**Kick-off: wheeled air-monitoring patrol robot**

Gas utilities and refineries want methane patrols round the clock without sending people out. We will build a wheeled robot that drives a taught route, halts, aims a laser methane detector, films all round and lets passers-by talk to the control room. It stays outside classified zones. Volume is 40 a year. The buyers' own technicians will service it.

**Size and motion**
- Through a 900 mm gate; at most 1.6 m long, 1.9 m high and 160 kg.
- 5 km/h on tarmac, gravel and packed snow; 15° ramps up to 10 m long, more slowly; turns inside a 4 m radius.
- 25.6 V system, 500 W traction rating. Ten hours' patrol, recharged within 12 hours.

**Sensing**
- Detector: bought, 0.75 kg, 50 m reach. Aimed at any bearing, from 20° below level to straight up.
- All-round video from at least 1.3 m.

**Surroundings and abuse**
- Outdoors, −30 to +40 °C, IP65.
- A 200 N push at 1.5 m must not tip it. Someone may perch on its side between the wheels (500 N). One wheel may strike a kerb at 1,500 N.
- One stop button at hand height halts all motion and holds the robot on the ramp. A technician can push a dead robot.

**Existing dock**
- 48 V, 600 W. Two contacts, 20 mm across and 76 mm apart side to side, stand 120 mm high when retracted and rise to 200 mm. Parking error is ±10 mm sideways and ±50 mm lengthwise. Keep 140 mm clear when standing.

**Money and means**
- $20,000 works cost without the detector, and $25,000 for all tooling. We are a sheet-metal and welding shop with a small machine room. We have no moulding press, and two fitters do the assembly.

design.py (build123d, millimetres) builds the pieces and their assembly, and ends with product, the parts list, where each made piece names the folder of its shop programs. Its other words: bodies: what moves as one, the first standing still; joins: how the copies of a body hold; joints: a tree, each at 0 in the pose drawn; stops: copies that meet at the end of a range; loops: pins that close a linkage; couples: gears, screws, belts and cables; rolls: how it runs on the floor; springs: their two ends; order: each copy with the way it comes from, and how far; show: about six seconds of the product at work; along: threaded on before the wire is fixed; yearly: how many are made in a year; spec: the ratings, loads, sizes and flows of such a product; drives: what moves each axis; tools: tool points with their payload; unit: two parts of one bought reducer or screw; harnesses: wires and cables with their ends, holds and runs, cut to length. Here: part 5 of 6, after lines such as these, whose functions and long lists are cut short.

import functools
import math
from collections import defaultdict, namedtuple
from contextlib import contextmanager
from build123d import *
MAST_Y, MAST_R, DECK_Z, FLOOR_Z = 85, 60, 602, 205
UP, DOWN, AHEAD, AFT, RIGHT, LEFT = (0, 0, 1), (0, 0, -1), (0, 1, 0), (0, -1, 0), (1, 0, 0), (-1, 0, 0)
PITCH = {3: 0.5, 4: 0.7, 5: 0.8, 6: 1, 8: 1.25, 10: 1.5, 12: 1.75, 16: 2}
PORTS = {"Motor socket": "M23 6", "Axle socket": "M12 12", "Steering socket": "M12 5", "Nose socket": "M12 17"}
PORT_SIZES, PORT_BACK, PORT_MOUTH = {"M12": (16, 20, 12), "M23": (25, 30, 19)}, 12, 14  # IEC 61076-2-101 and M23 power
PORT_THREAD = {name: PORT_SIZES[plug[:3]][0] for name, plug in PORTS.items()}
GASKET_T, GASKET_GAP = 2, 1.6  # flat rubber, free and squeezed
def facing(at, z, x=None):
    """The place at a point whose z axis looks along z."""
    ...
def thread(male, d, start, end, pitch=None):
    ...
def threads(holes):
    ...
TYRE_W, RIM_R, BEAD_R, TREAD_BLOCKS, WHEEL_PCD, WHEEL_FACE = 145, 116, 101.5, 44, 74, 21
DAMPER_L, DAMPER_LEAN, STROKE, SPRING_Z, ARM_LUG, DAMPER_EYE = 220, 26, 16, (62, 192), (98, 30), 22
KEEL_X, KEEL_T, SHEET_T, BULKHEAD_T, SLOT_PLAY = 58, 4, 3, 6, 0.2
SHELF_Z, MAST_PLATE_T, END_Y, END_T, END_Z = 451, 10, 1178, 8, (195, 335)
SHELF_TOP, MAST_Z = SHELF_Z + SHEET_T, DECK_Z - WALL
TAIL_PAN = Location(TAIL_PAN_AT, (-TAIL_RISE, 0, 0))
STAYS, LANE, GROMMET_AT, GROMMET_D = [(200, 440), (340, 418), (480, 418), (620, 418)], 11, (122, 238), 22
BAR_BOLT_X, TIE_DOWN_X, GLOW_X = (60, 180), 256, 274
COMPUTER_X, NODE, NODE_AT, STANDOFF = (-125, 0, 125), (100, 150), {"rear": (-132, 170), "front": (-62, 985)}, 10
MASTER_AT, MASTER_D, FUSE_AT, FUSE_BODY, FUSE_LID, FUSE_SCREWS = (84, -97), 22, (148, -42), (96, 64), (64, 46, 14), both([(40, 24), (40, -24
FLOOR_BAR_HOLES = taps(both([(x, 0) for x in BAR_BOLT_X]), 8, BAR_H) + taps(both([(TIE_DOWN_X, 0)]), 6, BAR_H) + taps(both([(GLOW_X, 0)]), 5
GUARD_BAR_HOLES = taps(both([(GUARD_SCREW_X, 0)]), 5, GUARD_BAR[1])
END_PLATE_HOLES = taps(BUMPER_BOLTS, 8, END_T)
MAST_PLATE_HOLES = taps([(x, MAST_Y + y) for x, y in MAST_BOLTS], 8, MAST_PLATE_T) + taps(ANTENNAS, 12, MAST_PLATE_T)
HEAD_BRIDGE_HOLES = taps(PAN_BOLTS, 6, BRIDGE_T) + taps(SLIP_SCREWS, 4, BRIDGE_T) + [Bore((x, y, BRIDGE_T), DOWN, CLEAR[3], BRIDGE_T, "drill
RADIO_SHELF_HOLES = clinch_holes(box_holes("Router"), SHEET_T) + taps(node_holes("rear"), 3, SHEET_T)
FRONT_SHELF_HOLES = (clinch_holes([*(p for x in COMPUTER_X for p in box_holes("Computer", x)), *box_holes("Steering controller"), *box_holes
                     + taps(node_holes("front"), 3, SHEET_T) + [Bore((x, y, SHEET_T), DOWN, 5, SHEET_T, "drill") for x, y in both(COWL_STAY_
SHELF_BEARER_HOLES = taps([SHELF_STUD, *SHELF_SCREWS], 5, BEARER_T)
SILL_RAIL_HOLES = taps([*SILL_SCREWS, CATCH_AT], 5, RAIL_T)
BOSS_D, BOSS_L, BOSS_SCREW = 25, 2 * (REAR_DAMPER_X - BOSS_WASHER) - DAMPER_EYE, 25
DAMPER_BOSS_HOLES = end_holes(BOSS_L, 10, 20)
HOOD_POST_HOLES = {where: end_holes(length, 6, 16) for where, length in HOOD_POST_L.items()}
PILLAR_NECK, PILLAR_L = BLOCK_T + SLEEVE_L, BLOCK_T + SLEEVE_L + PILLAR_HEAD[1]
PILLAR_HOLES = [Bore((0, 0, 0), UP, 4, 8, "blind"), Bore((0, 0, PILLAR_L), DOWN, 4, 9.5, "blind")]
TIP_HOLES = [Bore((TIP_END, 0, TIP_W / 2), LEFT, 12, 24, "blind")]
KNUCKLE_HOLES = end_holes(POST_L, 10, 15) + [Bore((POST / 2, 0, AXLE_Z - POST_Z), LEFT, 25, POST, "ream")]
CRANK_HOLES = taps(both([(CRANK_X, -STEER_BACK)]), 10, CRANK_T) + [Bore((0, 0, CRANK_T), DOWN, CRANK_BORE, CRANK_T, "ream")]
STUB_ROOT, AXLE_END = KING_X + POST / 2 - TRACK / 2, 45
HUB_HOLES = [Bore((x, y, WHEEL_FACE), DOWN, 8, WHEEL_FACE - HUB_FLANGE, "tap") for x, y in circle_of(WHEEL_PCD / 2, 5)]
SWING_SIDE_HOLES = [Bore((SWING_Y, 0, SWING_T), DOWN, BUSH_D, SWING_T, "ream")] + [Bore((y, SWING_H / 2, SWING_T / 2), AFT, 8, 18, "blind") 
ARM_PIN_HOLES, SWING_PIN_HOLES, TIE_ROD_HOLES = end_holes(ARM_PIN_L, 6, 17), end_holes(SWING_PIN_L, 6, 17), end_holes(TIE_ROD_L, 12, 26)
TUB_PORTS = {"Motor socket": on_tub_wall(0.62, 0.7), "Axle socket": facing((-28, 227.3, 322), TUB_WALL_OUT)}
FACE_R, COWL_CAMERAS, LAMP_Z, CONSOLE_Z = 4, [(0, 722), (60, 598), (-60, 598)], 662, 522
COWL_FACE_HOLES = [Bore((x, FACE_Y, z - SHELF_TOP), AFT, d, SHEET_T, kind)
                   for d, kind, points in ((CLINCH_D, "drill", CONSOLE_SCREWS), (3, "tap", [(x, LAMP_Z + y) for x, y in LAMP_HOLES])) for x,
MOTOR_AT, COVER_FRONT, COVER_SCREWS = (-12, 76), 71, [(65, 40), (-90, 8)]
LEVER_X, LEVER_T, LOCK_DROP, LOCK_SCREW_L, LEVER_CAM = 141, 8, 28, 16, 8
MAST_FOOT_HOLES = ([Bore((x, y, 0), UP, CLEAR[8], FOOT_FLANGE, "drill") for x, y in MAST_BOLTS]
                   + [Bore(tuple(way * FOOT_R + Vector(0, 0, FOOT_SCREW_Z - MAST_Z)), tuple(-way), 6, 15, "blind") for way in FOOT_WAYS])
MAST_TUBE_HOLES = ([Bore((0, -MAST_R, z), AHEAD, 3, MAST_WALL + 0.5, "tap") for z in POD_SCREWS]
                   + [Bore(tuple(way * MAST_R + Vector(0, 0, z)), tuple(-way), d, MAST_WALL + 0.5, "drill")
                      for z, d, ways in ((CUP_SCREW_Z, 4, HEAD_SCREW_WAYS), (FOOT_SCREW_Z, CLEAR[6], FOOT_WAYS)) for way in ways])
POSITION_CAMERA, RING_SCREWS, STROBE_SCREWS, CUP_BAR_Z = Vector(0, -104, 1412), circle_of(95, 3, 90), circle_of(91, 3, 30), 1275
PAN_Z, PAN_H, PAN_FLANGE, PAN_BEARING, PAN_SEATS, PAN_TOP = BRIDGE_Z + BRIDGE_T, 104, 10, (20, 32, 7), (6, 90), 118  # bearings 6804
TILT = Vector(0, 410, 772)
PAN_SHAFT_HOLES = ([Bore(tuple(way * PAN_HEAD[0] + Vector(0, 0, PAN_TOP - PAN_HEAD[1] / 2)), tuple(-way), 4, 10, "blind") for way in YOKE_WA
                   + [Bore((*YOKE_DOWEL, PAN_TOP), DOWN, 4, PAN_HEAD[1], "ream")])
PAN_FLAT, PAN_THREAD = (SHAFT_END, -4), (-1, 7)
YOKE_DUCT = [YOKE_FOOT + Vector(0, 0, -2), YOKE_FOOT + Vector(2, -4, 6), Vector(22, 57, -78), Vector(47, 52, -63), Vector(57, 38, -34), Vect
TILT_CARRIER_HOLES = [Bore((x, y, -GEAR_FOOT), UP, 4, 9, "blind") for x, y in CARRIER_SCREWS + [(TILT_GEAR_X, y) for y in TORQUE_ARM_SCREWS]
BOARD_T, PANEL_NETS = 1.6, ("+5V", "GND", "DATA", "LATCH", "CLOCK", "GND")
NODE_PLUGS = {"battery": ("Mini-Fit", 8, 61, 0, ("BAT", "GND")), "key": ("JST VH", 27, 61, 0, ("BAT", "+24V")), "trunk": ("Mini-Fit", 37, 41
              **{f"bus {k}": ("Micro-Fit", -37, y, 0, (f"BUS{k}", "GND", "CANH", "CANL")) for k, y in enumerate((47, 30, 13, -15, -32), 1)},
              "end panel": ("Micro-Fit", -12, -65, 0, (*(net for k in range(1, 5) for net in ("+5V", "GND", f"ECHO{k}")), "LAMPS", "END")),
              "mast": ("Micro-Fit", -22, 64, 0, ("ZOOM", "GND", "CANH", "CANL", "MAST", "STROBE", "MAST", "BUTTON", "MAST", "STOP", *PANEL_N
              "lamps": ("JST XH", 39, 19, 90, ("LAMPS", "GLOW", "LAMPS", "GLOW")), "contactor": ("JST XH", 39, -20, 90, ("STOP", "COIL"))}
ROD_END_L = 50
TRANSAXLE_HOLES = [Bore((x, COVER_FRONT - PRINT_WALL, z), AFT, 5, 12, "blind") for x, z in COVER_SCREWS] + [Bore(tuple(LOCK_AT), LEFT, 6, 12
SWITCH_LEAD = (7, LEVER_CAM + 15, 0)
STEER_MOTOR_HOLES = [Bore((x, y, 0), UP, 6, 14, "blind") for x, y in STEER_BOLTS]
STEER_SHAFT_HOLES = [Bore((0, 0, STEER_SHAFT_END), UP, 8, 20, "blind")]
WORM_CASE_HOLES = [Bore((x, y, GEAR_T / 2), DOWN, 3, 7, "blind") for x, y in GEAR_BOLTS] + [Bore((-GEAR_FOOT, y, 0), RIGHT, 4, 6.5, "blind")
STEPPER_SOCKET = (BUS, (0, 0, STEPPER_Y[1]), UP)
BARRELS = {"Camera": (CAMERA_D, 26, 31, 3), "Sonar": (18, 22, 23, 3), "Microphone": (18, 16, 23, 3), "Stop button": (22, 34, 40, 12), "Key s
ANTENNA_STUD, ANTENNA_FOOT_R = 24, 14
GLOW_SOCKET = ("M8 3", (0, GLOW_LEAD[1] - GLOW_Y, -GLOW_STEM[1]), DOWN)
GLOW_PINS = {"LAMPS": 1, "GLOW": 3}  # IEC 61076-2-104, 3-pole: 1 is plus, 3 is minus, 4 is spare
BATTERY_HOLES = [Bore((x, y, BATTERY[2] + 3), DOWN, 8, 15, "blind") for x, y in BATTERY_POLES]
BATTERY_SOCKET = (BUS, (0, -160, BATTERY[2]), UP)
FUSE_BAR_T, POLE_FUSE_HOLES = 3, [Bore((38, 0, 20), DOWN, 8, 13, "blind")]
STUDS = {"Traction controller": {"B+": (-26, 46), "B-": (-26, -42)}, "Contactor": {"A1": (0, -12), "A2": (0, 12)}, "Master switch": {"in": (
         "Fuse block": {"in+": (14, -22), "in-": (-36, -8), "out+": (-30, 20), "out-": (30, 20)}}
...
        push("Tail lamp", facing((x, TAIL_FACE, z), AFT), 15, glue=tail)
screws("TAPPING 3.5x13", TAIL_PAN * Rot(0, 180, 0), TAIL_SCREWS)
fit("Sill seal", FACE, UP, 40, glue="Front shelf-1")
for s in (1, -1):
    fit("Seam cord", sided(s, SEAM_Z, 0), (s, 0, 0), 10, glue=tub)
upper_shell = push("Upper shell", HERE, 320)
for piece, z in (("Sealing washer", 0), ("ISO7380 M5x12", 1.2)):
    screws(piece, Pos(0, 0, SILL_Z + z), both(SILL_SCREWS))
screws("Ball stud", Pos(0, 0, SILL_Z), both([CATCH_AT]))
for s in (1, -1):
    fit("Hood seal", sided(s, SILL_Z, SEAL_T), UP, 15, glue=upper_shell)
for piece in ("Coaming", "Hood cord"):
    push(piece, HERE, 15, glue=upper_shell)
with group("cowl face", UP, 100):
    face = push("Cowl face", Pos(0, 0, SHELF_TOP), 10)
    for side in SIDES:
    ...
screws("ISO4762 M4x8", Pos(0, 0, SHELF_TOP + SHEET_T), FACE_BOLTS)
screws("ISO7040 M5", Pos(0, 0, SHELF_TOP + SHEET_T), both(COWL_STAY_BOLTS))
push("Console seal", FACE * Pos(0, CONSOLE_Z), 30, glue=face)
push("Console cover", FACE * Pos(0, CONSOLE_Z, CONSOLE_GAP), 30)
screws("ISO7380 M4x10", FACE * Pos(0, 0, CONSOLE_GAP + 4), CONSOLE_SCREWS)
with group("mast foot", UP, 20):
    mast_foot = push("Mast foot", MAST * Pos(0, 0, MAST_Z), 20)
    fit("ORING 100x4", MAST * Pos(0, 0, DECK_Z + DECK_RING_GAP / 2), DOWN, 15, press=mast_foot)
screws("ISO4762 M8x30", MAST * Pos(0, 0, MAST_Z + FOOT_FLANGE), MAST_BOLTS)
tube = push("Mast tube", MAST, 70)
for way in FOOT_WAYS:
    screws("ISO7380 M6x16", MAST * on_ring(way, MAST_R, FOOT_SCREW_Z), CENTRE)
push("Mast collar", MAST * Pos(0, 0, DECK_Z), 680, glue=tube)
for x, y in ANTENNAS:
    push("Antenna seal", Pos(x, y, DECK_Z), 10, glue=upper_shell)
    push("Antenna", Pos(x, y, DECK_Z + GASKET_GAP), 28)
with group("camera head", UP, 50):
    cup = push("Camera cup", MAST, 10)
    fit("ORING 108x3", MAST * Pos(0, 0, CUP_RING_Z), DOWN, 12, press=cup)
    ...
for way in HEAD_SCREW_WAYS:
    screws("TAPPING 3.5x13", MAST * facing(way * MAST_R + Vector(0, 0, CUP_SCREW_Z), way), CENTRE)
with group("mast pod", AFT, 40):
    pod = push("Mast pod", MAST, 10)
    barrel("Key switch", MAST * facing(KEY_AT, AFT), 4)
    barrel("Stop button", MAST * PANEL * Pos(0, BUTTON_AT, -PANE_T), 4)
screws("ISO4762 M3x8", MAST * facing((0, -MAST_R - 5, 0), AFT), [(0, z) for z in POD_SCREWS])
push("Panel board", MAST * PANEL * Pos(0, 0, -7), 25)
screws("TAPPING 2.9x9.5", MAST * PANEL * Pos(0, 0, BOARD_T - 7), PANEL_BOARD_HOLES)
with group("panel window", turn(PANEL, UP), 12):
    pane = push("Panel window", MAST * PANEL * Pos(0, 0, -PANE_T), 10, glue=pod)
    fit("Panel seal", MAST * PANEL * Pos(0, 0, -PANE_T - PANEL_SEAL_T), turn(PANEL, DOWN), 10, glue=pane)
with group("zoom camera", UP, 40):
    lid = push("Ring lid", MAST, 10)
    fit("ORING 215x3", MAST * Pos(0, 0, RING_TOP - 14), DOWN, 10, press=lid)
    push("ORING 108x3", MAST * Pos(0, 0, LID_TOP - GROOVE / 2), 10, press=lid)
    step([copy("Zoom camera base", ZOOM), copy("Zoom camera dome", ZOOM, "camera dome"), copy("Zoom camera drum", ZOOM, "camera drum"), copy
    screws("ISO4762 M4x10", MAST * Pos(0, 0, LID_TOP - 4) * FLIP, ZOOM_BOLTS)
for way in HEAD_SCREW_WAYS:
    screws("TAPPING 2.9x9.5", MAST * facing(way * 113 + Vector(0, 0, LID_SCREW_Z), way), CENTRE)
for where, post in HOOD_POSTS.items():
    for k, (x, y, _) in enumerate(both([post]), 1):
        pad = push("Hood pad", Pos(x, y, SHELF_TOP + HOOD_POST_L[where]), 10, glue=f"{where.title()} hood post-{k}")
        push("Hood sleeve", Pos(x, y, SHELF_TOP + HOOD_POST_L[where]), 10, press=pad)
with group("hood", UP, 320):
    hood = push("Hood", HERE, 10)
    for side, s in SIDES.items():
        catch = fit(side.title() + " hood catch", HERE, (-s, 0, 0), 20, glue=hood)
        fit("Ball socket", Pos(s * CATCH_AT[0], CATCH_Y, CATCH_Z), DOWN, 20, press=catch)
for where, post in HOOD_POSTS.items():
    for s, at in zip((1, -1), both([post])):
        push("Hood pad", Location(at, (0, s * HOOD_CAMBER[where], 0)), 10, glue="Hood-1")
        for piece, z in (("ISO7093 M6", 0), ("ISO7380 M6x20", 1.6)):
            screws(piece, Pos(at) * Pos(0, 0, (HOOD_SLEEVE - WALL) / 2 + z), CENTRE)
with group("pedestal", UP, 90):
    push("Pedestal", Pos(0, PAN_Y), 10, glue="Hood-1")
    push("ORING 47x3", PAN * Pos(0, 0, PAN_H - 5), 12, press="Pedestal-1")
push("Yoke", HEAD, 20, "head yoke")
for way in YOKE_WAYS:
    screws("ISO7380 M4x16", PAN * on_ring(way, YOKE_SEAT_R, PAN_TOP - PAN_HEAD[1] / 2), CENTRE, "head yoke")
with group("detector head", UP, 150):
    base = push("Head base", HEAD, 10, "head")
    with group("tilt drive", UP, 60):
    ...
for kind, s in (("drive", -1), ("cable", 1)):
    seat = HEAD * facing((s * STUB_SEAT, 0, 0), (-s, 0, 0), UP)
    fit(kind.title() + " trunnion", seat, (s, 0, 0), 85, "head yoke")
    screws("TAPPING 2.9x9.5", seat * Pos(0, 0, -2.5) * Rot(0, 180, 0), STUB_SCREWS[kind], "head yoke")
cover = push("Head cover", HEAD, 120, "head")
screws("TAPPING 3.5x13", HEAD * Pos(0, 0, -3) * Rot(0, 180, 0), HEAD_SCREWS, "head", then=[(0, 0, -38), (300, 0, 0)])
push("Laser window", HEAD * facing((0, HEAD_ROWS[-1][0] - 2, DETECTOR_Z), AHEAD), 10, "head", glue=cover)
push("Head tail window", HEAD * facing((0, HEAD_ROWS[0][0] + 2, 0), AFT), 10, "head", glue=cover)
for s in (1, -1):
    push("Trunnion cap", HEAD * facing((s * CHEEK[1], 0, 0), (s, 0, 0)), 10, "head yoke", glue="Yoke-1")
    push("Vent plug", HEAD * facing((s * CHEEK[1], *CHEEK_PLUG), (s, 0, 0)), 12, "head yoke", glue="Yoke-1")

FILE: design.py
# ---------------------------------------------------------------- wiring
# Rails
#   battery  25.6 V from two packs in series, each with a 50 A fuse on its plus pole; the master switch under the tail cuts them off from everything, the charger too
#            the charger feeds it from the 48 V belly plates through a 25 A fuse; in frost its current first warms the packs
#   drive    40 A fuse and contactor: traction controller 25 A, and from its fused outlet the steering controller, 3.5 A
#   +24V     7.5 A fuse and key switch: both node boards, 5 A; each outlet of a board has a 2 A fuse
#   motors   from +24V through the rear node's stop relay: detector head 1.4 A, zoom camera 0.5 A
#   +5V      a converter on each node board, 0.4 A: controller, CAN, sonars and panel
# The stop button carries the coils of contactor and stop relay: when it opens, every drive loses power and the brake closes.
# Loads: driver or input; harness
#   traction motor, its brake and encoder: traction controller; Motor feed, Traction motor, Axle feed, Brake and encoder
#   freewheel switch: the traction controller's interlock input, which then bars the drive and raises the alarm over CAN; Axle feed, Brake and encoder
#   steering motor and its encoder: steering controller; Steering feed, Steering motor
#   pan and tilt steppers with their own drivers and output encoders, detector: rear node, bus 1; Head supply, slip ring, Head
#   zoom camera with its motors, strobe, panel, key, stop button and its lamp: rear node; Mast
#   contactor: rear node, in series with the stop button; Contactor coil
#   the packs' charge, current and temperature, and the charger's state: rear node, bus 3 and 4; Battery bus, Charger bus
#   speaker and microphone: the amplifier and the input of the second computer's audio socket; Speaker
#   cameras: the computers' coax inputs; Mast video, Head video, Cowl camera 1 to 3
#   sonars and lamps: the nearer node; Tail, Nose feed, Nose, Ground lights, High beam
# Axle, steering motor and nose each have a jacketed cable that is unplugged from outside. Where a jacket ends, a glue-lined boot seals it.

# From each end or hold of a harness to the next.
FREE_LENGTHS = {
    "Battery link": [135, 170], "Battery leads": [103, 76, 93, 150, 101, 130, 165], "Master link": [60], "Contactor feed": [82], "Drive plus": [69], "Drive minus": [67], "Node supply": [165, 320],
    "Charger outlet": [180, 310, 160], "Charger inlet": [95, 85, 85], "Battery bus": [225, 345], "Charger bus": [335, 205], "Trunk": [200, 145, 145, 240, 240],
    "Motor feed": [270], "Traction motor": [345], "Axle feed": [435], "Brake and encoder": [160, 28, 65, 100, 330, 55], "Traction bus": [495], "Contactor coil": [215],
    "Steering supply": [265, 145, 145, 240, 160], "Steering feed": [165], "Steering motor": [140], "Steering bus": [190], "Nose feed": [285], "Nose": [88, 120, 80, 120, 110, 155, 90],
    "Computer 1": [165], "Computer 2": [230], "Computer 3": [370], "Computer link 1": [100], "Computer link 2": [100], "Console": [175], "Router supply": [100],
    "Router link": [160, 165, 145, 145, 160], "Speaker": [95, 105, 115, 150, 145, 145, 175, 160], "Right aerials": [120, 85, 110, 240, 70, 60], "Left front aerial": [130], "Left rear aerial": [230],
    "Tail": [140, 75, 245, 105, 195, 95], "Ground lights": [115, 355, 295, 155, 285], "High beam": [230], "Cowl camera 1": [495], "Cowl camera 2": [415], "Cowl camera 3": [480],
    "Mast video": [90, 125, 125, 130, 135, 140, 135, 335, 100, 920, 150, 145, 145, 100, 125, 90, 85, 85, 85, 85, 90, 125], "Mast": [100, 95, 365, 90, 185, 245, 545, 175, 260, 130],
    "Head supply": [245, 100, 95, 285], "Head video": [180, 215], "Slip ring leads": [160], "Head": [300, 100, 90]}
HARNESSES, REAR, FRONT = [], "Rear node board-1", "Front node board-1"
COLOURS = {"GND": "black", "CANH": "yellow", "CANL": "green", "ECHO": "white", "END": "blue", "GLOW": "blue", "STROBE": "blue", "BUTTON": "violet", "STOP": "orange", "COIL": "blue", "VIDEO": "white",
           "U": "yellow", "V": "green", "W": "blue", "HALL": "white", "BRAKE-": "blue", "M-": "blue", "ANGLE": "white", "DOCK-": "black", "DATA": "white", "LATCH": "grey", "CLOCK": "brown"}


def place_of(name):
    piece, _, number = name.rpartition("-")
    return PLACES[piece][int(number) - 1]


def end(name, by, at, out, **more):
    """An end on a copy, given in its piece's coordinates."""
    place = place_of(name) * facing(at, out)
    return {"on": name, "by": by, "at": list(place.position), "out": list(turn(place, UP)), "row": list(turn(place, RIGHT)), "keyed": "marked sleeves", **more}


def socket(name, which, **more):
    return end(name, *SOCKETS[name[:-2]][which], **more)


def back_of(name, by):
    return end(name, by, (0, 0, -BARRELS[name.rpartition("-")[0]][1]), DOWN)


def node(name, which, **more):
    return {"board": name, "ref": f"J{list(NODE_PLUGS).index(which) + 1}", "keyed": "marked sleeves", **more}


def lug(name, size, at, out):
    return {"on": name, "by": f"ring M{size}", "at": list(point(place_of(name), *at)), "out": list(turn(place_of(name), out).normalized()), "row": list(turn(place_of(name), UP))}


def stud(name, which, out):
    return lug(name + "-1", 5, (*STUDS[name][which], STUD_Z[name]), out)


def pole(name, *which):
    return {"on": name, "by": "ring M8", "at": list(POLES[which].position), "out": list(turn(POLES[which], RIGHT)), "row": UP}


def inside(name):
    """The leads behind a panel socket."""
    return end(name + "-1", "lead", (0, 0, -PORT_BACK), DOWN)


def outside(name, **more):
    """The plug in a panel socket."""
    return end(name + "-1", PORTS[name], (0, 0, PORT_MOUTH), UP, **more)


def stays(lane, first=1, last=len(STAYS)):
    return [{"tie": f"Keel stay-{k}", "at": [lane * LANE, y, z + SHEET_T + 4], "along": AHEAD} for k, (y, z) in enumerate(STAYS, 1)][first - 1:last]


def tie(name):
    place = place_of(TIES[name])
    return {"tie": TIES[name], "at": list(point(place, 0, 0, 8)), "along": list(turn(place, RIGHT))}


def fork(at, along):
    return {"at": list(at), "along": list(Vector(along).normalized())}


def wires(size, amps, nets, a, b, first=1, second=1):
    """One wire for each net, from pin first of a and pin second of b onward."""
    return [[net, (a, first + k), (b, second + k), size.format(COLOURS.get(net.split(">")[0].rstrip("1234"), "red")), 0.05 if net[:3] in ("CAN", "ECH", "VID") else amps] for k, net in enumerate(nets)]


def cores_of(nets, amps, pins=None):
    """The cores of a jacketed cable, pin to pin, in the colours of DIN 47100. pins: those of its plug, if they don't run from 1."""
    colours = "white brown green yellow grey pink blue red black violet grey-pink red-blue white-green brown-green".split()
    return [[net, str(pins[k - 1] if pins else k), str(k), colour, amps.get(net, 0.05)] for k, (net, colour) in enumerate(zip(nets, colours), 1)]


def harness(name, after, runs, cores=(), cables=(), cover=None):
    """runs: ends, holds and points in turn. cables: kind, diameter, the two ends and any cores."""
    names, ends, holds, lengths, ways = {}, {}, {}, iter(FREE_LENGTHS.get(name, ())), []
    for run in runs:
        via = []
        for k, stop in enumerate(run, 1):
            if not isinstance(stop, dict):
                via.append(list(stop))
                continue
            kind, known = ("X", ends) if "board" in stop or "out" in stop or stop.get("by") == "strip" else ("H", holds)
            via.append(names.setdefault(id(stop), f"{kind}{len(known) + 1}"))
            known[via[-1]] = stop
            via += [next(lengths, 0)] if k < len(run) else []
        ways.append({"via": via, **({"cover": cover} if cover and (len(run) > 3 or cover in ("twisted", "sleeve")) else {})})
    HARNESSES.append({"name": name, "after": after, "ends": ends, "holds": holds, "runs": ways,
                      "wires": [[net, *(f"{names[id(e)]}.{pin}" for e, pin in (a, b)), size, amps] for net, a, b, size, amps in cores],
                      "cables": [{"kind": kind, "d": d, "from": names[id(a)], "to": names[id(b)], **({"cores": inner} if inner else {"amps": 0.1})} for kind, d, a, b, *inner in cables]})


def link(name, after, run, size, amps, nets, cover=None):
    harness(name, after, [run], wires(size, amps, nets, run[0], run[-1]), cover=cover)


def patch(name, after, run, kind):
    harness(name, after, [run], cables=[(*kind, run[0], run[-1])])


def bus(name, after, board, k, run, amps):
    link(name, after, [node(board, f"bus {k}"), *run], "AWG22 {}", amps, NODE_PLUGS[f"bus {k}"][4], "twisted")


COAX, MICRO_COAX, LAN = ("RG178 coax", 1.8), ("micro coax 75 ohm, AWG38", 0.8), ("slim Cat6", 3.8)
PACK, HEAVY, THIN = "16 mm2 {} silicone", "10 mm2 {} silicone", "AWG26 {} flex"
FITTED, LATE = shelf_screws[-1], {"fitted_in_place": True}

# Supply
link("Battery link", pole_bolts[-1], [pole("Pole fuse-2", "left", "fused"), (-70, 612, 492), tie("link"), (85, 615, 486), pole("Battery-1", "right", "-")], PACK, 33, ["MID"], "sleeve")
switched, returned, plus, minus = stud("Master switch", "in", AHEAD), stud("Fuse block", "in-", (-1, 0.5, 0)), pole("Pole fuse-1", "right", "fused"), pole("Battery-2", "left", "-")
meet, split_at = fork((76, 75, 518), AHEAD), fork((92, 305, 495), (0.1, 1, 0))
harness("Battery leads", pole_bolts[-1], [[switched, meet], [returned, meet], [meet, tie("pack"), split_at], [split_at, (114, 360, 494), plus], [split_at, (70, 350, 492), tie("minus") | {"along": LEFT}, (-85, 373, 486), minus]],
        wires(PACK, 33, ["PACK"], switched, plus) + wires(PACK, 33, ["GND"], returned, minus), cover="sleeve")
link("Master link", FITTED, [stud("Master switch", "out", RIGHT), stud("Fuse block", "in+", (-1, -1, 0))], PACK, 33, ["MAIN"])
link("Contactor feed", FITTED, [stud("Fuse block", "out+", AHEAD), stud("Contactor", "A1", AFT)], HEAVY, 28, ["FUSED"])
link("Drive plus", FITTED, [stud("Contactor", "A2", (1, 0.8, 0)), stud("Traction controller", "B+", (-1, -0.8, 0))], HEAVY, 28, ["DRIVE"])
link("Drive minus", FITTED, [stud("Fuse block", "out-", AHEAD), stud("Traction controller", "B-", AFT)], HEAVY, 28, ["GND"])
link("Node supply", FITTED, [socket("Fuse block-1", "node"), (122, 70, 552), tie("node"), (60, 225, 545), (-100, 238, 520), node(REAR, "battery")], "AWG16 {} silicone", 5, ["BAT", "GND"], "twisted")
link("Charger outlet", FITTED, [socket("Charger-1", "out"), (30, 405, 400), stays(3, 2, 2)[0] | {"along": AFT}, (38, 285, 452), (48, 255, 525), (105, 205, 572), tie("charger") | {"along": AFT}, (148, 65, 555),
                                socket("Fuse block-1", "charger")], "AWG10 {} silicone", 20, ["CHARGE", "GND"], "sleeve")
inlet, split_at = socket("Charger-1", "in"), fork((0, 588, 290), DOWN)
plates = [lug(pillar, 4, (0, 0, PILLAR_L), (-s, 0, 0)) for pillar, s in zip(pillars[2:], (1, -1))]
harness("Charger inlet", FITTED, [[inlet, (0, 564, 325), split_at], *([split_at, (s * 8, 595, 240), plate_end] for s, plate_end in zip((1, -1), plates))],
        [wire for k, net in enumerate(("DOCK+", "DOCK-")) for wire in wires("AWG14 {} silicone", 13, [net], inlet, plates[k], k + 1)])
plug, packs = node(REAR, "bus 3"), [end(f"Battery-{k}", *BATTERY_SOCKET) for k in (2, 1)]
harness("Battery bus", pole_bolts[-1], [[plug, (-186, 215, 525), (-180, 300, 510), packs[0]], [packs[0], (-120, 330, 490), (0, 328, 474), (120, 330, 486), packs[1]]],
        [wire for pair in ((plug, packs[0]), packs) for wire in wires(THIN, 0.05, NODE_PLUGS["bus 3"][4], *pair)], cover="twisted")
bus("Charger bus", FITTED, REAR, 4, [(-150, 185, 505), (-120, 250, 508), (-24, 285, 475), *stays(1, 2, 2), (-15, 410, 400), socket("Charger-1", "bus")], 0.05)
link("Trunk", FITTED, [node(REAR, "trunk"), (-80, 232, 512), (-42, 280, 470), *stays(-3, 2), (-42, 678, 456), (-54, 720, 476), tie("trunk"), (-58, 900, 490), (-35, 1000, 522), node(FRONT, "trunk")],
     "AWG18 {}", 2.6, NODE_PLUGS["trunk"][4], "twisted")

# Drives
PHASES, AXLE_NETS, STEER_NETS = ["U", "V", "W"], ["BRAKE+", "BRAKE-", "+5V", "GND", "HALL1", "HALL2", "HALL3", "ENGAGED", "GND"], ["M+", "M-", "+5V", "GND", "ANGLE"]
PHASE_PINS = (1, 2, 6)  # M23 power, 6-pole: its third contact is the earth, on the shell

run = [socket("Traction controller-1", "motor"), (124, 195, 480), (120, 225, 482), (*GROMMET_AT, SHELF_TOP + 6), (*GROMMET_AT, SHELF_Z - 10), (160, 280, 380), inside("Motor socket")]
harness("Motor feed", FITTED, [run], [wire for k, net in enumerate(PHASES) for wire in wires("AWG12 {} silicone", 21, [net], run[0], run[-1], k + 1, PHASE_PINS[k])], cover="sleeve")
run = [outside("Motor socket", exit=list(Vector(AHEAD).cross(turn(TUB_PORTS["Motor socket"], UP)).normalized())), (70, 212, 284), (8, 185, 284), (-15, 110, 286), (-15, 70, 286),
       end("Transaxle-1", "lead", (-15, MOTOR_AT[0] + 48, MOTOR_AT[1]), AHEAD) | {"on": "Traction motor-1"}]
harness("Traction motor", "@swing arm", [run], cables=[("3x4 PUR robot cable", 10.1, run[0], run[-1], *cores_of(PHASES, dict.fromkeys(PHASES, 21), PHASE_PINS))])
run = [socket("Traction controller-1", "feedback"), (195, 188, 538), (110, 200, 540), (50, 232, 520), (-15, 265, 400), inside("Axle socket")]
harness("Axle feed", FITTED, [run], wires("AWG24 {}", 0.8, AXLE_NETS[:2], run[0], run[-1]) + wires("AWG24 {}", 0.05, AXLE_NETS[2:], run[0], run[-1], 3, 3), cover="braid")
plug, split_at, switch = outside("Axle socket", after="@swing arm"), fork((-118, 79, 286), LEFT) | {"by": "strip", "body": "swing arm"}, end("Freewheel switch-1", "lead", SWITCH_LEAD, AHEAD)
brake, encoder = (end("Transaxle-1", "lead", (x, MOTOR_AT[0] + r, MOTOR_AT[1]), AHEAD) | {"on": name} for name, x, r in (("Brake-1", -135, 40), ("Motor encoder-1", -158, 28)))
harness("Brake and encoder", TIES["switch"], [[plug, (-36, 125, 262), tie("brake") | {"after": TIES["brake"]}, split_at], [split_at, (-136, 68, 284), brake], [split_at, (-154, 70, 286), encoder],
                                            [split_at, (-134, 70, 292), (-115, 52, 305), (0, 46, 326), (108, 44, 328), tie("switch"), switch]],
        wires("AWG24 {} flex", 0.8, AXLE_NETS[:2], split_at, brake) + wires("AWG24 {} flex", 0.05, AXLE_NETS[2:7], split_at, encoder, 3) + wires("AWG24 {} flex", 0.05, AXLE_NETS[7:], split_at, switch, 8),
        [("10x0.25 PUR robot cable", 6.8, plug, split_at, *cores_of(AXLE_NETS, dict.fromkeys(AXLE_NETS[:2], 0.8)))])
bus("Traction bus", FITTED, REAR, 5, [(-150, 110, 515), (-85, 62, 505), (85, 62, 505), (200, 105, 535), socket("Traction controller-1", "bus")], 0.1)
link("Contactor coil", FITTED, [node(REAR, "contactor"), (-80, 126, 496), (50, 126, 490), end("Contactor-1", "lead", (-23, -12, 34), LEFT)], "AWG22 {}", 0.15, ["STOP", "COIL"], "twisted")
link("Steering supply", FITTED, [socket("Traction controller-1", "outlet"), (184, 296, 466), (120, 310, 460), (56, 312, 460), *stays(4, 2), (36, 672, 456), (44, 720, 480), tie("steering"), (61, 895, 495), (50, 928, 522),
                                 socket("Steering controller-1", "supply")], "AWG18 {}", 3.5, ["STEER", "GND"], "twisted")
run = [socket("Steering controller-1", "motor"), (32, 972, 520), (30, 1032, 512), inside("Steering socket")]
harness("Steering feed", FITTED, [run], wires("AWG20 {}", 3.5, STEER_NETS[:2], run[0], run[-1]) + wires("AWG24 {}", 0.05, STEER_NETS[2:], run[0], run[-1], 3, 3), cover="braid")
run = [outside("Steering socket"), (4, 1015, 362), end("Steering gearmotor-1", "lead", (0, 18, 66), AHEAD)]
harness("Steering motor", FITTED, [run], cables=[("5x0.5 PUR cable", 6.2, run[0], run[-1], *cores_of(STEER_NETS, dict.fromkeys(STEER_NETS[:2], 3.5)))])
bus("Steering bus", FITTED, FRONT, 2, [(-80, 1012, 530), (0, 998, 530), socket("Steering controller-1", "bus")], 0.1)

# Computers, radio and console
for k, way in enumerate(([(-105, 935, 545), (-122, 890, 548)], [(-88, 958, 548), (-12, 888, 550)], [(-80, 988, 560), (108, 888, 560)]), 1):
    bus(f"Computer {k}", FITTED, FRONT, 6 - k, [*way, socket(f"Computer-{k}", "bus")], 0.9)
for k, x in enumerate(COMPUTER_X[:2], 1):
    patch(f"Computer link {k}", FITTED, [socket(f"Computer-{k}", "LAN 3"), (x + 62.5, 878, 562), socket(f"Computer-{k + 1}", "LAN 2")], LAN)
bus("Console", FITTED, FRONT, 1, [(-90, 1045, 550), (-42, 1076, 562), socket("Console-1", "bus")], 0.1)
bus("Router supply", FITTED, REAR, 2, [(-195, 201, 520), socket("Router-1", "bus")], 0.3)
patch("Router link", FITTED, [socket("Router-1", "LAN"), (-232, 268, 466), (-185, 290, 463), tie("LAN"), (-70, 290, 476), (-24, 296, 456), *stays(-2, 2), (-24, 700, 468), socket("Computer-2", "LAN 1")], LAN)
speaker, listener, plug = end("Speaker-1", "lead", (18, 0, 22), RIGHT), back_of(microphone, "lead"), socket("Computer-2", "audio")
meet = fork((-30, 100, 484), (0.3, 1, -0.35))
harness("Speaker", FITTED, [[speaker, tie("speaker"), (-72, 55, 490), (-45, 72, 492), meet], [meet, (-14, 160, 462), *stays(-1), (-8, 700, 466), plug], [listener, (-5, -5, 524), (-28, 60, 498), meet]],
        wires("AWG22 {}", 0.8, ["AUDIO", "GND"], speaker, plug), [("1x0.14 screened cable", 2.9, listener, plug, ["MIC", "1", "3", "white", 0.05], ["GND", "2", "6", "black", 0.05])], "twisted")
aerials = [(end(f"Antenna-{k}", "lead", (0, 0, -ANTENNA_STUD), DOWN), socket("Router-1", f"aerial {n}")) for k, n in zip((1, 2, 3, 4), (2, 4, 1, 3))]
right, held, left = fork((85, 60, 540), LEFT), tie("aerials"), fork((-185, 115, 530), (-1, 0.7, 0))
harness("Right aerials", "Antenna-4", [[aerials[0][0], right], [aerials[2][0], right], [right, (40, 52, 545), held, (-45, 52, 548), (-90, 68, 535), left], [left, aerials[0][1]], [left, aerials[2][1]]],
        cables=[(*COAX, *pair) for pair in aerials[::2]])
patch("Left front aerial", "Antenna-4", [aerials[1][0], (-180, 158, 540), aerials[1][1]], COAX)
patch("Left rear aerial", "Antenna-4", [aerials[3][0], (-140, 50, 548), (-200, 150, 540), aerials[3][1]], COAX)

# Sonars, lamps and the cowl's cameras
SONAR_NETS = NODE_PLUGS["end panel"][4]


def sonar_wires(plug, sonars):
    return [wire for k, sonar in enumerate(sonars) for wire in wires(THIN, 0.03, SONAR_NETS[3 * k:3 * k + 3], plug, sonar, 3 * k + 1)]


plug, split_at = node(REAR, "end panel"), fork((-85, -55, 520), (0.5, -1, 0.6))
sonars, lamps = [back_of(name, "lead") for name in rear_sonars], [end(f"Tail lamp-{k}", "lead", (0, 0, -10), DOWN) for k in (1, 2)]
harness("Tail", "@tail", [[plug, (-135, 85, 505), (-112, 35, 478), tie("tail") | {"along": list(turn(TAIL_PAN, AFT))}, split_at], *([split_at, e] for e in sonars + lamps)],
        sonar_wires(plug, sonars) + [wire for lamp in lamps for wire in wires(THIN, 0.05, SONAR_NETS[12:], plug, lamp, 13)], cover="braid")
run = [node(FRONT, "end panel"), (-55, 925, 515), (20, 950, 548), (82, 1000, 525), inside("Nose socket")]
harness("Nose feed", FITTED, [run], wires(THIN, 0.03, SONAR_NETS[:12], run[0], run[-1]) + wires(THIN, 0.15, SONAR_NETS[12:], run[0], run[-1], 13, 13), cover="braid")
# The nose is wired on the bench. Its plug hangs outside the right keel, behind the nose, and is reached through the wheel arch.
plug, split_at = outside("Nose socket", after="@nose"), fork((30, 1118, 405), (-0.8, 0.6, 0)) | {"by": "strip"}
sonars, lamp = [back_of(name, "lead") for name in front_sonars], end("Status lamp-1", "lead", (0, 0, -10), DOWN)
harness("Nose", TIES["nose"], [[plug, tie("nose"), (90, 1104, 382), split_at], *([split_at, e] for e in [*sonars, lamp])],
        sonar_wires(split_at, sonars) + wires(THIN, 0.15, SONAR_NETS[12:], split_at, lamp, 13), [("14x0.14 PUR cable", 6.1, plug, split_at, *cores_of(SONAR_NETS, dict.fromkeys(SONAR_NETS[12:], 0.15)))])
plug, split_at = node(REAR, "lamps"), fork((-100, 268, 480), (0, 1, -0.5))
lamps = [end(f"Ground light-{k}", *GLOW_SOCKET) for k in (1, 2)]
harness("Ground lights", FITTED, [[plug, (-110, 210, 505), split_at], [split_at, (-50, 303, 466), (150, 303, 468), tie("right lamp") | {"along": RIGHT}, (252, 304, 476), (262, 340, 462), (GLOW_X, 410, 260), lamps[0]],
                                            [split_at, (-150, 298, 468), tie("left lamp") | {"along": LEFT}, (-258, 304, 476), (-264, 340, 462), (-GLOW_X, 410, 260), lamps[1]]],
        [wire for k, lamp in enumerate(lamps) for n, net in enumerate(GLOW_PINS, 1) for wire in wires("AWG24 {}", 0.15, [net], plug, lamp, 2 * k + n, GLOW_PINS[net])], cover="twisted")
link("High beam", "@cowl face", [node(FRONT, "lamps"), (-55, 1040, 620), {"board": "Lamp board-1", "ref": "J1"}], "AWG22 {}", 0.2, ["LAMPS>+24V", "GLOW>GND"], "twisted")
for k, (name, (x, z)) in enumerate(zip(cowl_cameras, COWL_CAMERAS), 1):
    inlet = socket("Computer-1", f"video {k}")
    patch(f"Cowl camera {k}", "@cowl face", [back_of(name, "SMA"), (-x - 20, 1020, z - 15), (inlet["at"][0] + 20, 860, 570), (inlet["at"][0], 745, 530), inlet], COAX)

# Mast
top, front = fork((8, MAST_Y + 8, 1370), DOWN), fork((0, 690, 480), (0, 1, 0.4))
cameras = [back_of(name, "SMA") for name in ring_cameras] + [end("Zoom camera base-1", *ZOOM_SOCKETS[1])]
inlets = [socket("Computer-1", "video 8"), *(socket("Computer-2", f"video {k}") for k in range(2, 8)), socket("Computer-3", "video 1")]
# Both leads of the zoom camera lie in a turn under the lid, which can be held a hand's length off to plug them.
VIDEO_LOOP, ZOOM_LOOP = ([(s * x, MAST_Y + s * y, z) for x, y, z in ((30, -25, 1520), (66, 0, 1510), (50, 45, 1502), (18, 35, 1490))] for s in (1, -1))
harness("Mast video", "@camera head", [*([camera, top] for camera in cameras[:-1]), [cameras[-1], *VIDEO_LOOP, top], [top, {"tie": "Camera cup-1", "at": [10, MAST_Y + 6, CUP_BAR_Z], "along": DOWN}, (6, MAST_Y + 8, MAST_Z), (2, 120, 480), *stays(0), front],
                                       *([front, inlet] for inlet in inlets)], cables=[(*COAX, *pair) for pair in zip(cameras, inlets)], cover="braid")
plug, key_plug, zoom = node(REAR, "mast"), node(REAR, "key"), end("Zoom camera base-1", *ZOOM_SOCKETS[0])
strobe, panel, button, key = {"board": "Strobe board-1", "ref": "J1"}, {"board": "Panel board-1", "ref": "J1"}, back_of("Stop button-1", "screw"), back_of("Key switch-1", "screw")
foot, middle, top = fork((-125, 170, 535), (-0.2, 1, 0)), fork((-10, MAST_Y - 8, 750), UP), fork((-12, MAST_Y - 12, 1440), UP)
MAST_NETS = NODE_PLUGS["mast"][4]
harness("Mast", "@camera head", [[plug, foot], [key_plug, foot], [foot, (-85, 105, 535), (-35, 85, 540), (-12, 80, MAST_Z), middle], [middle, key], [middle, (-5, 65, 860), button], [middle, (-5, 65, 905), panel],
                                 [middle, (-10, MAST_Y - 7, 1000), {"tie": "Camera cup-1", "at": [-10, MAST_Y - 6, CUP_BAR_Z], "along": UP}, top], [top, *ZOOM_LOOP[::-1], zoom], [top, (0, 48, 1480), (10, 20, 1512), strobe]],
        wires("AWG22 {}", 0.5, MAST_NETS[:2], plug, zoom) + wires("AWG22 {}", 0.1, ["MAST>+24V", "STROBE>GND"], plug, strobe, 5) + wires("AWG22 {}", 0.15, MAST_NETS[6:10], plug, button, 7)
        + wires("AWG24 {}", 0.15, PANEL_NETS, plug, panel, 11) + wires("AWG18 {}", 5, NODE_PLUGS["key"][4], key_plug, key),
        [("2x0.22 twisted pair", 3, plug, zoom, ["CANH", "3", "3", "yellow", 0.05], ["CANL", "4", "4", "green", 0.05])], "braid")

# Detector head
HEAD_NETS = NODE_PLUGS["bus 1"][4]
plug, stepper, brushes, split_at = node(REAR, "bus 1"), end("Stepper motor-1", *STEPPER_SOCKET), end("Slip ring-1", "lead", (0, 2, -20), DOWN), fork((-30, 430, 440), (0.4, 1, 0.2))
harness("Head supply", "@slip ring", [[plug, (-140, 240, 512), (-62, 268, 490), (-40, 298, 455), *stays(-4, 2, 2), split_at], [split_at, brushes], [split_at, (20, 600, 480), (23, 622, 525), stepper]],
        wires(THIN, 0.85, HEAD_NETS, plug, brushes) + wires(THIN, 0.5, HEAD_NETS, plug, stepper), cover="twisted")
patch("Head video", "@slip ring", [end("Slip ring-1", "lead", (0, -3, -20), DOWN), (10, 510, 448), *stays(2, 4), (26, 662, 462), (60, 700, 498), socket("Computer-3", "video 2")], COAX)
# The yoke's four screws and this plug free the head as one unit, and the hood lifts off. The video is screened from detector to computer.
below, rings = (end("Pan shaft-1", "Nano-Fit 2x3", (0, 0, PAN_TOP - 32), way, mates=other) for way, other in ((DOWN, "Head.X1"), (UP, "Slip ring leads.X2")))
VIDEO_CORES = ["VIDEO", "5", "5", "white", 0.05], ["SCREEN", "6", "6", "black", 0.05]  # each ends in a soldered AWG26 tail for its crimp
run = [end("Slip ring rotor-1", "lead", (0, 0, 19), UP), below | LATE]
harness("Slip ring leads", "@slip ring", [run], wires(THIN, 0.85, HEAD_NETS, *run), [(*MICRO_COAX, *run, *VIDEO_CORES)], "twisted")
THREADED = {"after": "Cable trunnion-1"}
stepper, detector = end("Stepper motor-2", *STEPPER_SOCKET, **LATE, **THREADED), end("Methane detector-1", *DETECTOR_SOCKET, **LATE, **THREADED)
held = tie("head") | THREADED
harness("Head", "@pedestal", [[rings, *(TILT + p for p in YOKE_DUCT), TILT + Vector(64, 0, 0), TILT + Vector(52, 0, 0), TILT + Vector(28, 0, 0), TILT + Vector(17, 22, 12), held],
                                     [held, TILT + Vector(12, 120, 26), TILT + Vector(-4, 128, 24), stepper], [held, detector]],
        wires(THIN, 0.85, HEAD_NETS, rings, stepper) + wires(THIN, 0.35, HEAD_NETS, stepper, detector), [(*MICRO_COAX, rings, detector, *VIDEO_CORES)], "twisted")


# ---------------------------------------------------------------- parts list
WHITE, BLACK_PAINT, ANODISED, ZINC, BLACK = "white paint", "black paint", "dark grey anodised aluminium", "zinc steel", "black plastic"
SHEET_AL, BAR_AL, STEEL, STAINLESS = "aluminium 5052-H32", "aluminium 6061-T6", "mild steel S235", "stainless steel 304"
MADE = {
    (SHEET_AL, ANODISED): ["Keel", "Keel stay", "Tray", "Bulkhead", "Damper plate", "Steering shelf", "Steering stop", "Splash wall", "End plate", "Mast plate", "Head bridge", "Power shelf", "Radio shelf", "Front shelf", "Tail pan", "Cowl face",
                           "Keel web", "Rear outrigger", "Front outrigger", "Shelf bearer", "Sill stay", "Sill rail", "Right cowl stay", "Left cowl stay", "Crank guard", "Crank screen"],
    (BAR_AL, ANODISED): ["Floor bar", "Damper boss", "Guard bar"],
    (BAR_AL, "anodised aluminium"): ["Rear hood post", "Front hood post", "Battery clamp", "Front hub", "Tie rod", "Pan housing", "Mast foot", "Tilt carrier"],
    (BAR_AL, WHITE): ["Mast tube"],
    (STEEL, BLACK_PAINT): ["Arm eye", "Arm tube", "Lower tip", "Upper tip", "Knuckle", "Steering arm", "Swing side", "Swing tube", "Damper lug", "Pivot bracket"],
    ("structural steel S355", BLACK_PAINT): ["Stub axle"],
    (STEEL, ZINC): ["Crank", "Rear hub"],
    (STEEL, "light grey paint"): ["Bumper"],
    (STAINLESS, "stainless steel"): ["Arm pin", "Swing pin", "Hub spacer", "Pan spacer"],
    ("stainless steel 303", "stainless steel"): ["Pan shaft", "Drive trunnion", "Cable trunnion"],
    ("stainless spring steel 301", "stainless steel"): ["Torque arm"],
    ("ASA", "white plastic"): ["Tub", "Upper shell", "Hood"],
    ("PA12", WHITE): ["Tail panel", "Nose", "Mast collar", "Mast pod", "Camera cup", "Camera ring", "Ring lid", "Pedestal", "Yoke", "Head base", "Head cover"],
    ("PA12", "#c4c9c6 paint"): ["Drive cover", "Console cover", "Cowl bezel"],
    ("PA12", BLACK): ["Trunnion cap", "Slip ring holder", "Right hood catch", "Left hood catch", "Pillar guard"],
    ("acrylic", BLACK): ["Panel window", "Head tail window"],
    ("acrylic", "clear"): ["Strobe window"],
    ("acetal (POM)", BLACK): ["Contact block"],
    ("copper", "nickel"): ["Charging plate"],
    ("brass C360", "nickel"): ["Contact pillar"],
    ("foam", "black rubber"): ["Hood seal", "Cowl seal", "Sill seal", "Console seal", "Keel seal", "Floor seal", "Well seal", "Corner seal", "Tail seal", "Battery pad", "Bracket seal", "Pillar seal"],
    ("rubber EPDM", "black rubber"): ["Hood pad", "Panel seal", "Damper boot", "Lamp gasket", "Antenna seal", "Fuse gasket"],
    ("FR4", "green plastic"): ["Rear node board", "Front node board", "Lamp board", "Panel board", "Strobe board"]}
AXLE_THREAD = thread(True, 16, (0, 0, AXLE_END), (0, 0, WHEEL_FACE + 2.5))
THREADS = {name: threads(holes) for name, holes in {
    "Floor bar": FLOOR_BAR_HOLES, "Guard bar": GUARD_BAR_HOLES, "End plate": END_PLATE_HOLES, "Mast plate": MAST_PLATE_HOLES, "Head bridge": HEAD_BRIDGE_HOLES,
    "Radio shelf": RADIO_SHELF_HOLES, "Front shelf": FRONT_SHELF_HOLES, "Cowl face": COWL_FACE_HOLES, "Damper boss": DAMPER_BOSS_HOLES,
    "Rear hood post": HOOD_POST_HOLES["rear"], "Front hood post": HOOD_POST_HOLES["front"], "Lower tip": TIP_HOLES, "Upper tip": TIP_HOLES, "Knuckle": KNUCKLE_HOLES, "Crank": CRANK_HOLES,
    "Front hub": HUB_HOLES, "Rear hub": HUB_HOLES, "Swing side": SWING_SIDE_HOLES, "Arm pin": ARM_PIN_HOLES, "Swing pin": SWING_PIN_HOLES, "Tie rod": TIE_ROD_HOLES, "Mast tube": MAST_TUBE_HOLES,
    "Mast foot": MAST_FOOT_HOLES, "Shelf bearer": SHELF_BEARER_HOLES, "Sill rail": SILL_RAIL_HOLES, "Contact pillar": PILLAR_HOLES, "Tilt carrier": TILT_CARRIER_HOLES}.items()}
THREADS |= {"Stub axle": [AXLE_THREAD], "Pan shaft": threads(PAN_SHAFT_HOLES) + [thread(True, 20, (0, 0, PAN_THREAD[0]), (0, 0, PAN_THREAD[1]), 1)]}


def bought(name, finish, grams, material="steel", **more):
    return {"bought": name, "finish": finish, "grams": grams, "material": material, **more}


TRANSAXLE = "transaxle 24 V 500 W: brushless motor, 40:1 gearbox, differential, half shafts in heat-treated 42CrMo4, 6 N m spring brake, encoder and lockable freewheel lever with sealed interlock switch"
WORM_DRIVE = "worm gearbox 50:1, 6 N m at the output, with slip clutch set to 8 N m, absolute output encoder and closed-loop NEMA 14 stepper motor 24 V, CAN"  # 0.3 N m at the motor, 40% through the worm
STEERING_DRIVE = "DC motor 24 V 60 W with 400:1 worm and spur gearbox, slip clutch set to 40 N m and absolute output encoder"
DAMPER = "coil-over damper 236 mm, 32 stroke, 18 N/mm, with 22 mm fork, preload collar and buffers"  # at mid-stroke under 425 N in front and 300 N at the rear
ROD_END, WHEEL = "sealed high-angle rod end M12, bore 10, heat-treated 42CrMo4", "cast wheel 8 inch with tubeless tyre 145/75 R8"
ZOOM_CAMERA, SLIP_RING = "sealed pan-tilt camera 24 V 12 W, 20x zoom, with its two motors", "capsule slip ring, 6 ways 2 A and one 75 ohm coax way"
FUSE_BOX = "sealed panel fuse box IP67, with latched lid, minus bar and fuses 40 A, 25 A and 7.5 A"
MASTER_SWITCH = "battery master switch 48 V 100 A, IP67, with panel seal and removable knob"
BOUGHT = {
    "Wheel": bought(WHEEL, "aluminium", 1700, "aluminium"), "Tyre": bought(WHEEL, "black rubber", 3100, "rubber"),
    "Transaxle": bought(TRANSAXLE, "aluminium", 6200, "aluminium", threads=threads(TRANSAXLE_HOLES)), "Half shaft": bought(TRANSAXLE, "steel", 900, threads=[AXLE_THREAD]),
    "Traction motor": bought(TRANSAXLE, BLACK_PAINT, 3900), "Brake": bought(TRANSAXLE, ZINC, 800), "Freewheel lever": bought(TRANSAXLE, "red paint", 100),
    "Motor encoder": bought(TRANSAXLE, BLACK, 80, "ABS"), "Freewheel switch": bought(TRANSAXLE, BLACK, 10, "PA6"),
    "Steering gearmotor": bought(STEERING_DRIVE, BLACK_PAINT, 1700, threads=threads(STEER_MOTOR_HOLES)), "Steering shaft": bought(STEERING_DRIVE, "steel", 130, threads=threads(STEER_SHAFT_HOLES)),
    "Steering gear": bought(STEERING_DRIVE, "steel", 160), "Steering clutch": bought(STEERING_DRIVE, "steel", 160),
    "Worm gear case": bought(WORM_DRIVE, "aluminium", 130, "aluminium", threads=threads(WORM_CASE_HOLES)), "Stepper motor": bought(WORM_DRIVE, BLACK_PAINT, 270),
    "Worm wheel": bought(WORM_DRIVE, "brass", 55, "bronze"), "Clutch hub": bought(WORM_DRIVE, "steel", 60), "Output encoder": bought(WORM_DRIVE, BLACK, 15, "ABS"), "Worm and rotor": bought(WORM_DRIVE, "steel", 90),
    "Damper body": bought(DAMPER, BLACK_PAINT, 380), "Damper rod": bought(DAMPER, "chrome", 180), "Damper spring": bought(DAMPER, "light grey paint", 260, "spring steel"),
    "Rod end": bought(ROD_END, ZINC, 60, threads=[thread(True, 12, (-ROD_END_L, 0, 0), (-20, 0, 0))]), "Rod end ball": bought(ROD_END, "chrome", 30),
    "Flanged bush": bought("polymer flanged bush 12 x 14 x 10", "dark grey plastic", 1, "PA6"), "Plain bush": bought("polymer bush 12 x 14 x 20", "dark grey plastic", 1, "PA6"),
    "Shoulder screw": bought("shoulder screw 12 x 30, M10", "stainless steel", 52, "stainless steel", threads=[thread(True, 10, (0, 0, -30), (0, 0, -46))]),
    "Short shoulder screw": bought("shoulder screw 12 x 25, M10", "stainless steel", 48, "stainless steel", threads=[thread(True, 10, (0, 0, -BOSS_SCREW), (0, 0, -BOSS_SCREW - 16))]),
    "Axle key": bought("parallel key DIN 6885 6 x 6 x 36", "steel", 10), "Crank key": bought("parallel key DIN 6885 B 6 x 6 x 14", "steel", 4),
    **{f"{name} {part} ring": {"bought": f"BEARING {number}-2RS"} for name, number in (("Hub bearing", "6005"), ("Pan bearing", "6804"), ("Tilt bearing", "6802")) for part in ("inner", "outer")},
    "Shaft seal": bought("lip seal 24 x 32 x 4", "black rubber", 3, "rubber NBR"), "Grommet": bought("split grommet 22 x 14", "black rubber", 3, "rubber EPDM"),
    "Slip ring": bought(SLIP_RING, BLACK, 10, "ABS"), "Slip ring rotor": bought(SLIP_RING, BLACK, 4, "ABS"),
    "Zoom camera base": bought(ZOOM_CAMERA, WHITE, 350, "aluminium", threads=threads(ZOOM_HOLES)), "Zoom camera dome": bought(ZOOM_CAMERA, WHITE, 550, "aluminium"),
    "Zoom camera drum": bought(ZOOM_CAMERA, WHITE, 350, "aluminium"), "Zoom lens": bought(ZOOM_CAMERA, BLACK, 50, "PC"),
    "Methane detector": bought("laser methane detector 24 V 8 W, 50 m, with aiming camera", BLACK_PAINT, 750, "aluminium", threads=threads(DETECTOR_HOLES)),
    "Laser window": bought("anti-reflection glass window 96 x 2", "clear", 36, "glass"), "Slip ring coupling": bought("silicone tube 5 x 2, 12 long", "white rubber", 1, "silicone"),
    "Hood sleeve": bought("spacer sleeve 8 x 6.2 x 8.5", "stainless steel", 1.4, "stainless steel"), "Tub sleeve": bought("spacer sleeve 12 x 8.4 x 8", "stainless steel", 3.6, "stainless steel"),
    "Bracket sleeve": bought("spacer sleeve 20 x 8.4 x 8", "stainless steel", 16, "stainless steel"), "Shim pack": bought("pack of shim rings DIN 988 12 x 18", "stainless steel", 2, "stainless steel"),
    "Hood cord": bought("EPDM sponge cord 6 mm", "black rubber", 14, "foam"), "Seam cord": bought("EPDM sponge cord 5 mm", "black rubber", 11, "foam"),
    "Coaming": bought("EPDM strip 5 x 12", "black rubber", 160, "rubber EPDM"), "Tilt seal": bought("lip seal 18 x 24 x 3", "black rubber", 1.5, "rubber NBR"),
    **{f"Socket washer M{d}": bought(f"rubber washer {d} x {d + 6} x {GASKET_T}", "black rubber", 0.5, "rubber EPDM") for d, *_ in PORT_SIZES.values()},
    **{name: bought(f"sealed panel socket {plug}-pole, IP67, rear mounting, with potted leads", "nickel", {"M12": 22, "M23": 70}[plug[:3]], "brass",
                    threads=[thread(True, PORT_THREAD[name], (0, 0, GASKET_T), (0, 0, PORT_MOUTH), 1.5)]) for name, plug in PORTS.items()},
    "Drain valve": bought("flanged duckbill drain 8 mm", "black rubber", 1, "rubber EPDM"),
    "Snap ring": bought("bore snap ring SB 24", "steel", 1, "spring steel", flexible=True),
    "Lever lock screw": bought("pin-Torx security screw M6 x 16, button head", "stainless steel", 4, "stainless steel", threads=[thread(True, 6, (0, 0, 0), (0, 0, -LOCK_SCREW_L))]),
    "Sealing washer": bought("bonded sealing washer 5.3 x 15", "stainless steel", 1.4, "stainless steel"),
    "Ball stud": bought("ball stud 10 mm, M5", "stainless steel", 16, "stainless steel", threads=[thread(True, 5, (0, 0, 0), (0, 0, -11))]),
    "Clinch stud": bought("self-clinching stud M5 x 15", "stainless steel", 2.4, "stainless steel", threads=[thread(True, 5, (0, 0, -SHEET_T), (0, 0, -15))]),
    "Ball socket": bought("rubber snap socket for a 10 mm ball stud", "black rubber", 2, "rubber EPDM"),
    "Shelf stud": bought("shoulder screw DIN 923 M5 x 3", "stainless steel", 4, "stainless steel", threads=[thread(True, 5, (0, 0, 0), (0, 0, -7))]),
    "Pole fuse": bought("battery terminal fuse 50 A, 58 V, with its holder, M8", BLACK, 60, "PA6", threads=threads(POLE_FUSE_HOLES)), "Pole cap": bought("terminal cap M8", "black rubber", 4, "rubber EPDM"),
    **{name: bought(title, finish, grams, "PC", threads=[thread(True, BARRELS[name][0], (0, 0, 0), (0, 0, -BARRELS[name][1]), 1)]) for name, title, finish, grams in (
        ("Camera", "sealed camera 1280 x 720, 12 V 1 W over coax, M24 with two flats", BLACK, 35), ("Sonar", "sealed ultrasonic sensor 5 V, M18", BLACK, 15),
        ("Microphone", "sealed electret microphone, IP67, M18", BLACK, 10),
        ("Stop button", "latching stop button 22 mm, 24 V 5 A, with 24 V LED, IP65", "red plastic", 45), ("Key switch", "key switch 19 mm, 24 V 10 A, IP65", "dark grey plastic", 50))},
    **{f"Ring nut M{d}": bought(f"panel nut M{d} x 1", "stainless steel", 7, "stainless steel", threads=[thread(False, d, (0, 0, 0), (0, 0, 4), 1)]) for d in (18, 19, 20, 22, 24)},
    **{f"Socket nut M{d}": bought(f"panel nut M{d} x 1.5", "nickel", 5, "brass", threads=[thread(False, d, (0, 0, 0), (0, 0, 4), 1.5)]) for d, *_ in PORT_SIZES.values()},
    "Antenna": bought("sealed stub antenna 80 mm, IP67, M12 stud, SMA", BLACK, 45, "ABS", threads=[thread(True, 12, (0, 0, 0), (0, 0, -ANTENNA_STUD))]),
    "Tail lamp": bought("sealed LED lamp 24 V 1 W, smoked", "#30181c plastic", 15, "PC"), "Status lamp": bought("sealed LED light bar 24 V 3 W", "light grey plastic", 60, "PC"),
    "Ground light": bought("sealed blue LED light bar 24 V 3 W, with M8 socket, IP67", "#1020ff plastic", 70, "PC"), "Lamp lens": bought("LED collimator lens 20 mm", "clear", 4, "acrylic"),
    "Vent plug": bought("push-in vent plug 8 mm", BLACK, 1, "PA6"), "Tie mount": bought("adhesive cable tie mount 19 x 19", BLACK, 1, "ABS"),
    "Battery": bought("self-heating LiFePO4 battery 12.8 V 200 Ah, charges from -30 C, with BMS, protection, thermistor, charge counter and isolated CAN", BLACK, 19500, "ABS", threads=threads(BATTERY_HOLES)),
    "Traction controller": bought("brushless motor controller 24 V 50 A, CAN, with brake output and fused 5 A outlet", "aluminium", 550, "aluminium"),
    "Steering controller": bought("DC motor controller 24 V 10 A, CAN", "aluminium", 160, "aluminium"), "Contactor": bought("contactor 100 A, coil 24 V 3 W", BLACK, 300, "PA6"),
    "Fuse block": bought(FUSE_BOX, BLACK, 170, "PA6", threads=threads(FUSE_BLOCK_HOLES)), "Fuse lid": bought(FUSE_BOX, BLACK, 12, "PA6"),

    "Master switch": bought(MASTER_SWITCH, BLACK, 90, "PA6", threads=[thread(True, MASTER_D, (0, 0, -SHEET_T), (0, 0, -14), 1)]), "Master knob": bought(MASTER_SWITCH, "red plastic", 7, "PA6"),
    "Charger": bought("DC charger 48 V to 29.2 V 20 A, CAN, fan-cooled, input fused and reverse-blocked", "aluminium", 900, "aluminium"),
    "Router": bought("4G, Wi-Fi and GNSS router with network switch 24 V 5 W", BLACK_PAINT, 220, "aluminium"), "Console": bought("diagnostic display 24 V 1 W, CAN", BLACK, 120, "ABS"),
    "Computer": bought("video computer 24 V 15 W, 8 coax inputs, CAN, inertial sensor, microphone input and 5 W audio amplifier", BLACK_PAINT, 750, "aluminium"), "Speaker": bought("sealed speaker 8 ohm 5 W", BLACK, 110, "ABS"),
    "Board spacer": bought("hexagon spacer M3 x 10, male and female", "stainless steel", 2, "stainless steel", threads=[thread(True, 3, (0, 0, 0), (0, 0, -3)), thread(False, 3, (0, 0, STANDOFF), (0, 0, 3))])}
for name, studs in STUDS.items():
    BOUGHT[name]["threads"] = BOUGHT[name].get("threads", []) + [thread(True, 5, (*at, STUD_Z[name]), (*at, STUD_Z[name] + 10)) for at in studs.values()]
PIECES = {name: {"folder": name.lower().replace(" ", "_"), "material": material, "finish": finish, **({"threads": THREADS[name]} if name in THREADS else {})}
          for (material, finish), names in MADE.items() for name in names} | BOUGHT
PIECES |= {name: {"bought": size, **({"finish": "black rubber", "material": "rubber EPDM"} if "ORING" in size else {"finish": "stainless steel"})} for name, size in STANDARD.items()}


# ---------------------------------------------------------------- motion
def hinge(name, on, moves, at, axis, span=None, kind="hinge"):
    return {"name": name, "type": kind, "on": on, "moves": moves, "at": list(at), "axis": list(axis), **({"range": span} if span else {})}


def swing(pivot, foot, top, axis):
    """The angles about axis at which a damper reaches the ends of its stroke."""
    a, b = foot - Vector(pivot), top - Vector(pivot)
    sense = -math.copysign(1, a.cross(b).dot(Vector(axis)))
    return sorted(round(sense * (math.degrees(math.acos((a.length ** 2 + b.length ** 2 - (DAMPER_L + s) ** 2) / (2 * a.length * b.length))) - a.get_angle(b)), 2) for s in (STROKE, -STROKE))


UNLOCKED = 360 * (LOCK_SCREW_L + 1) / PITCH[6]
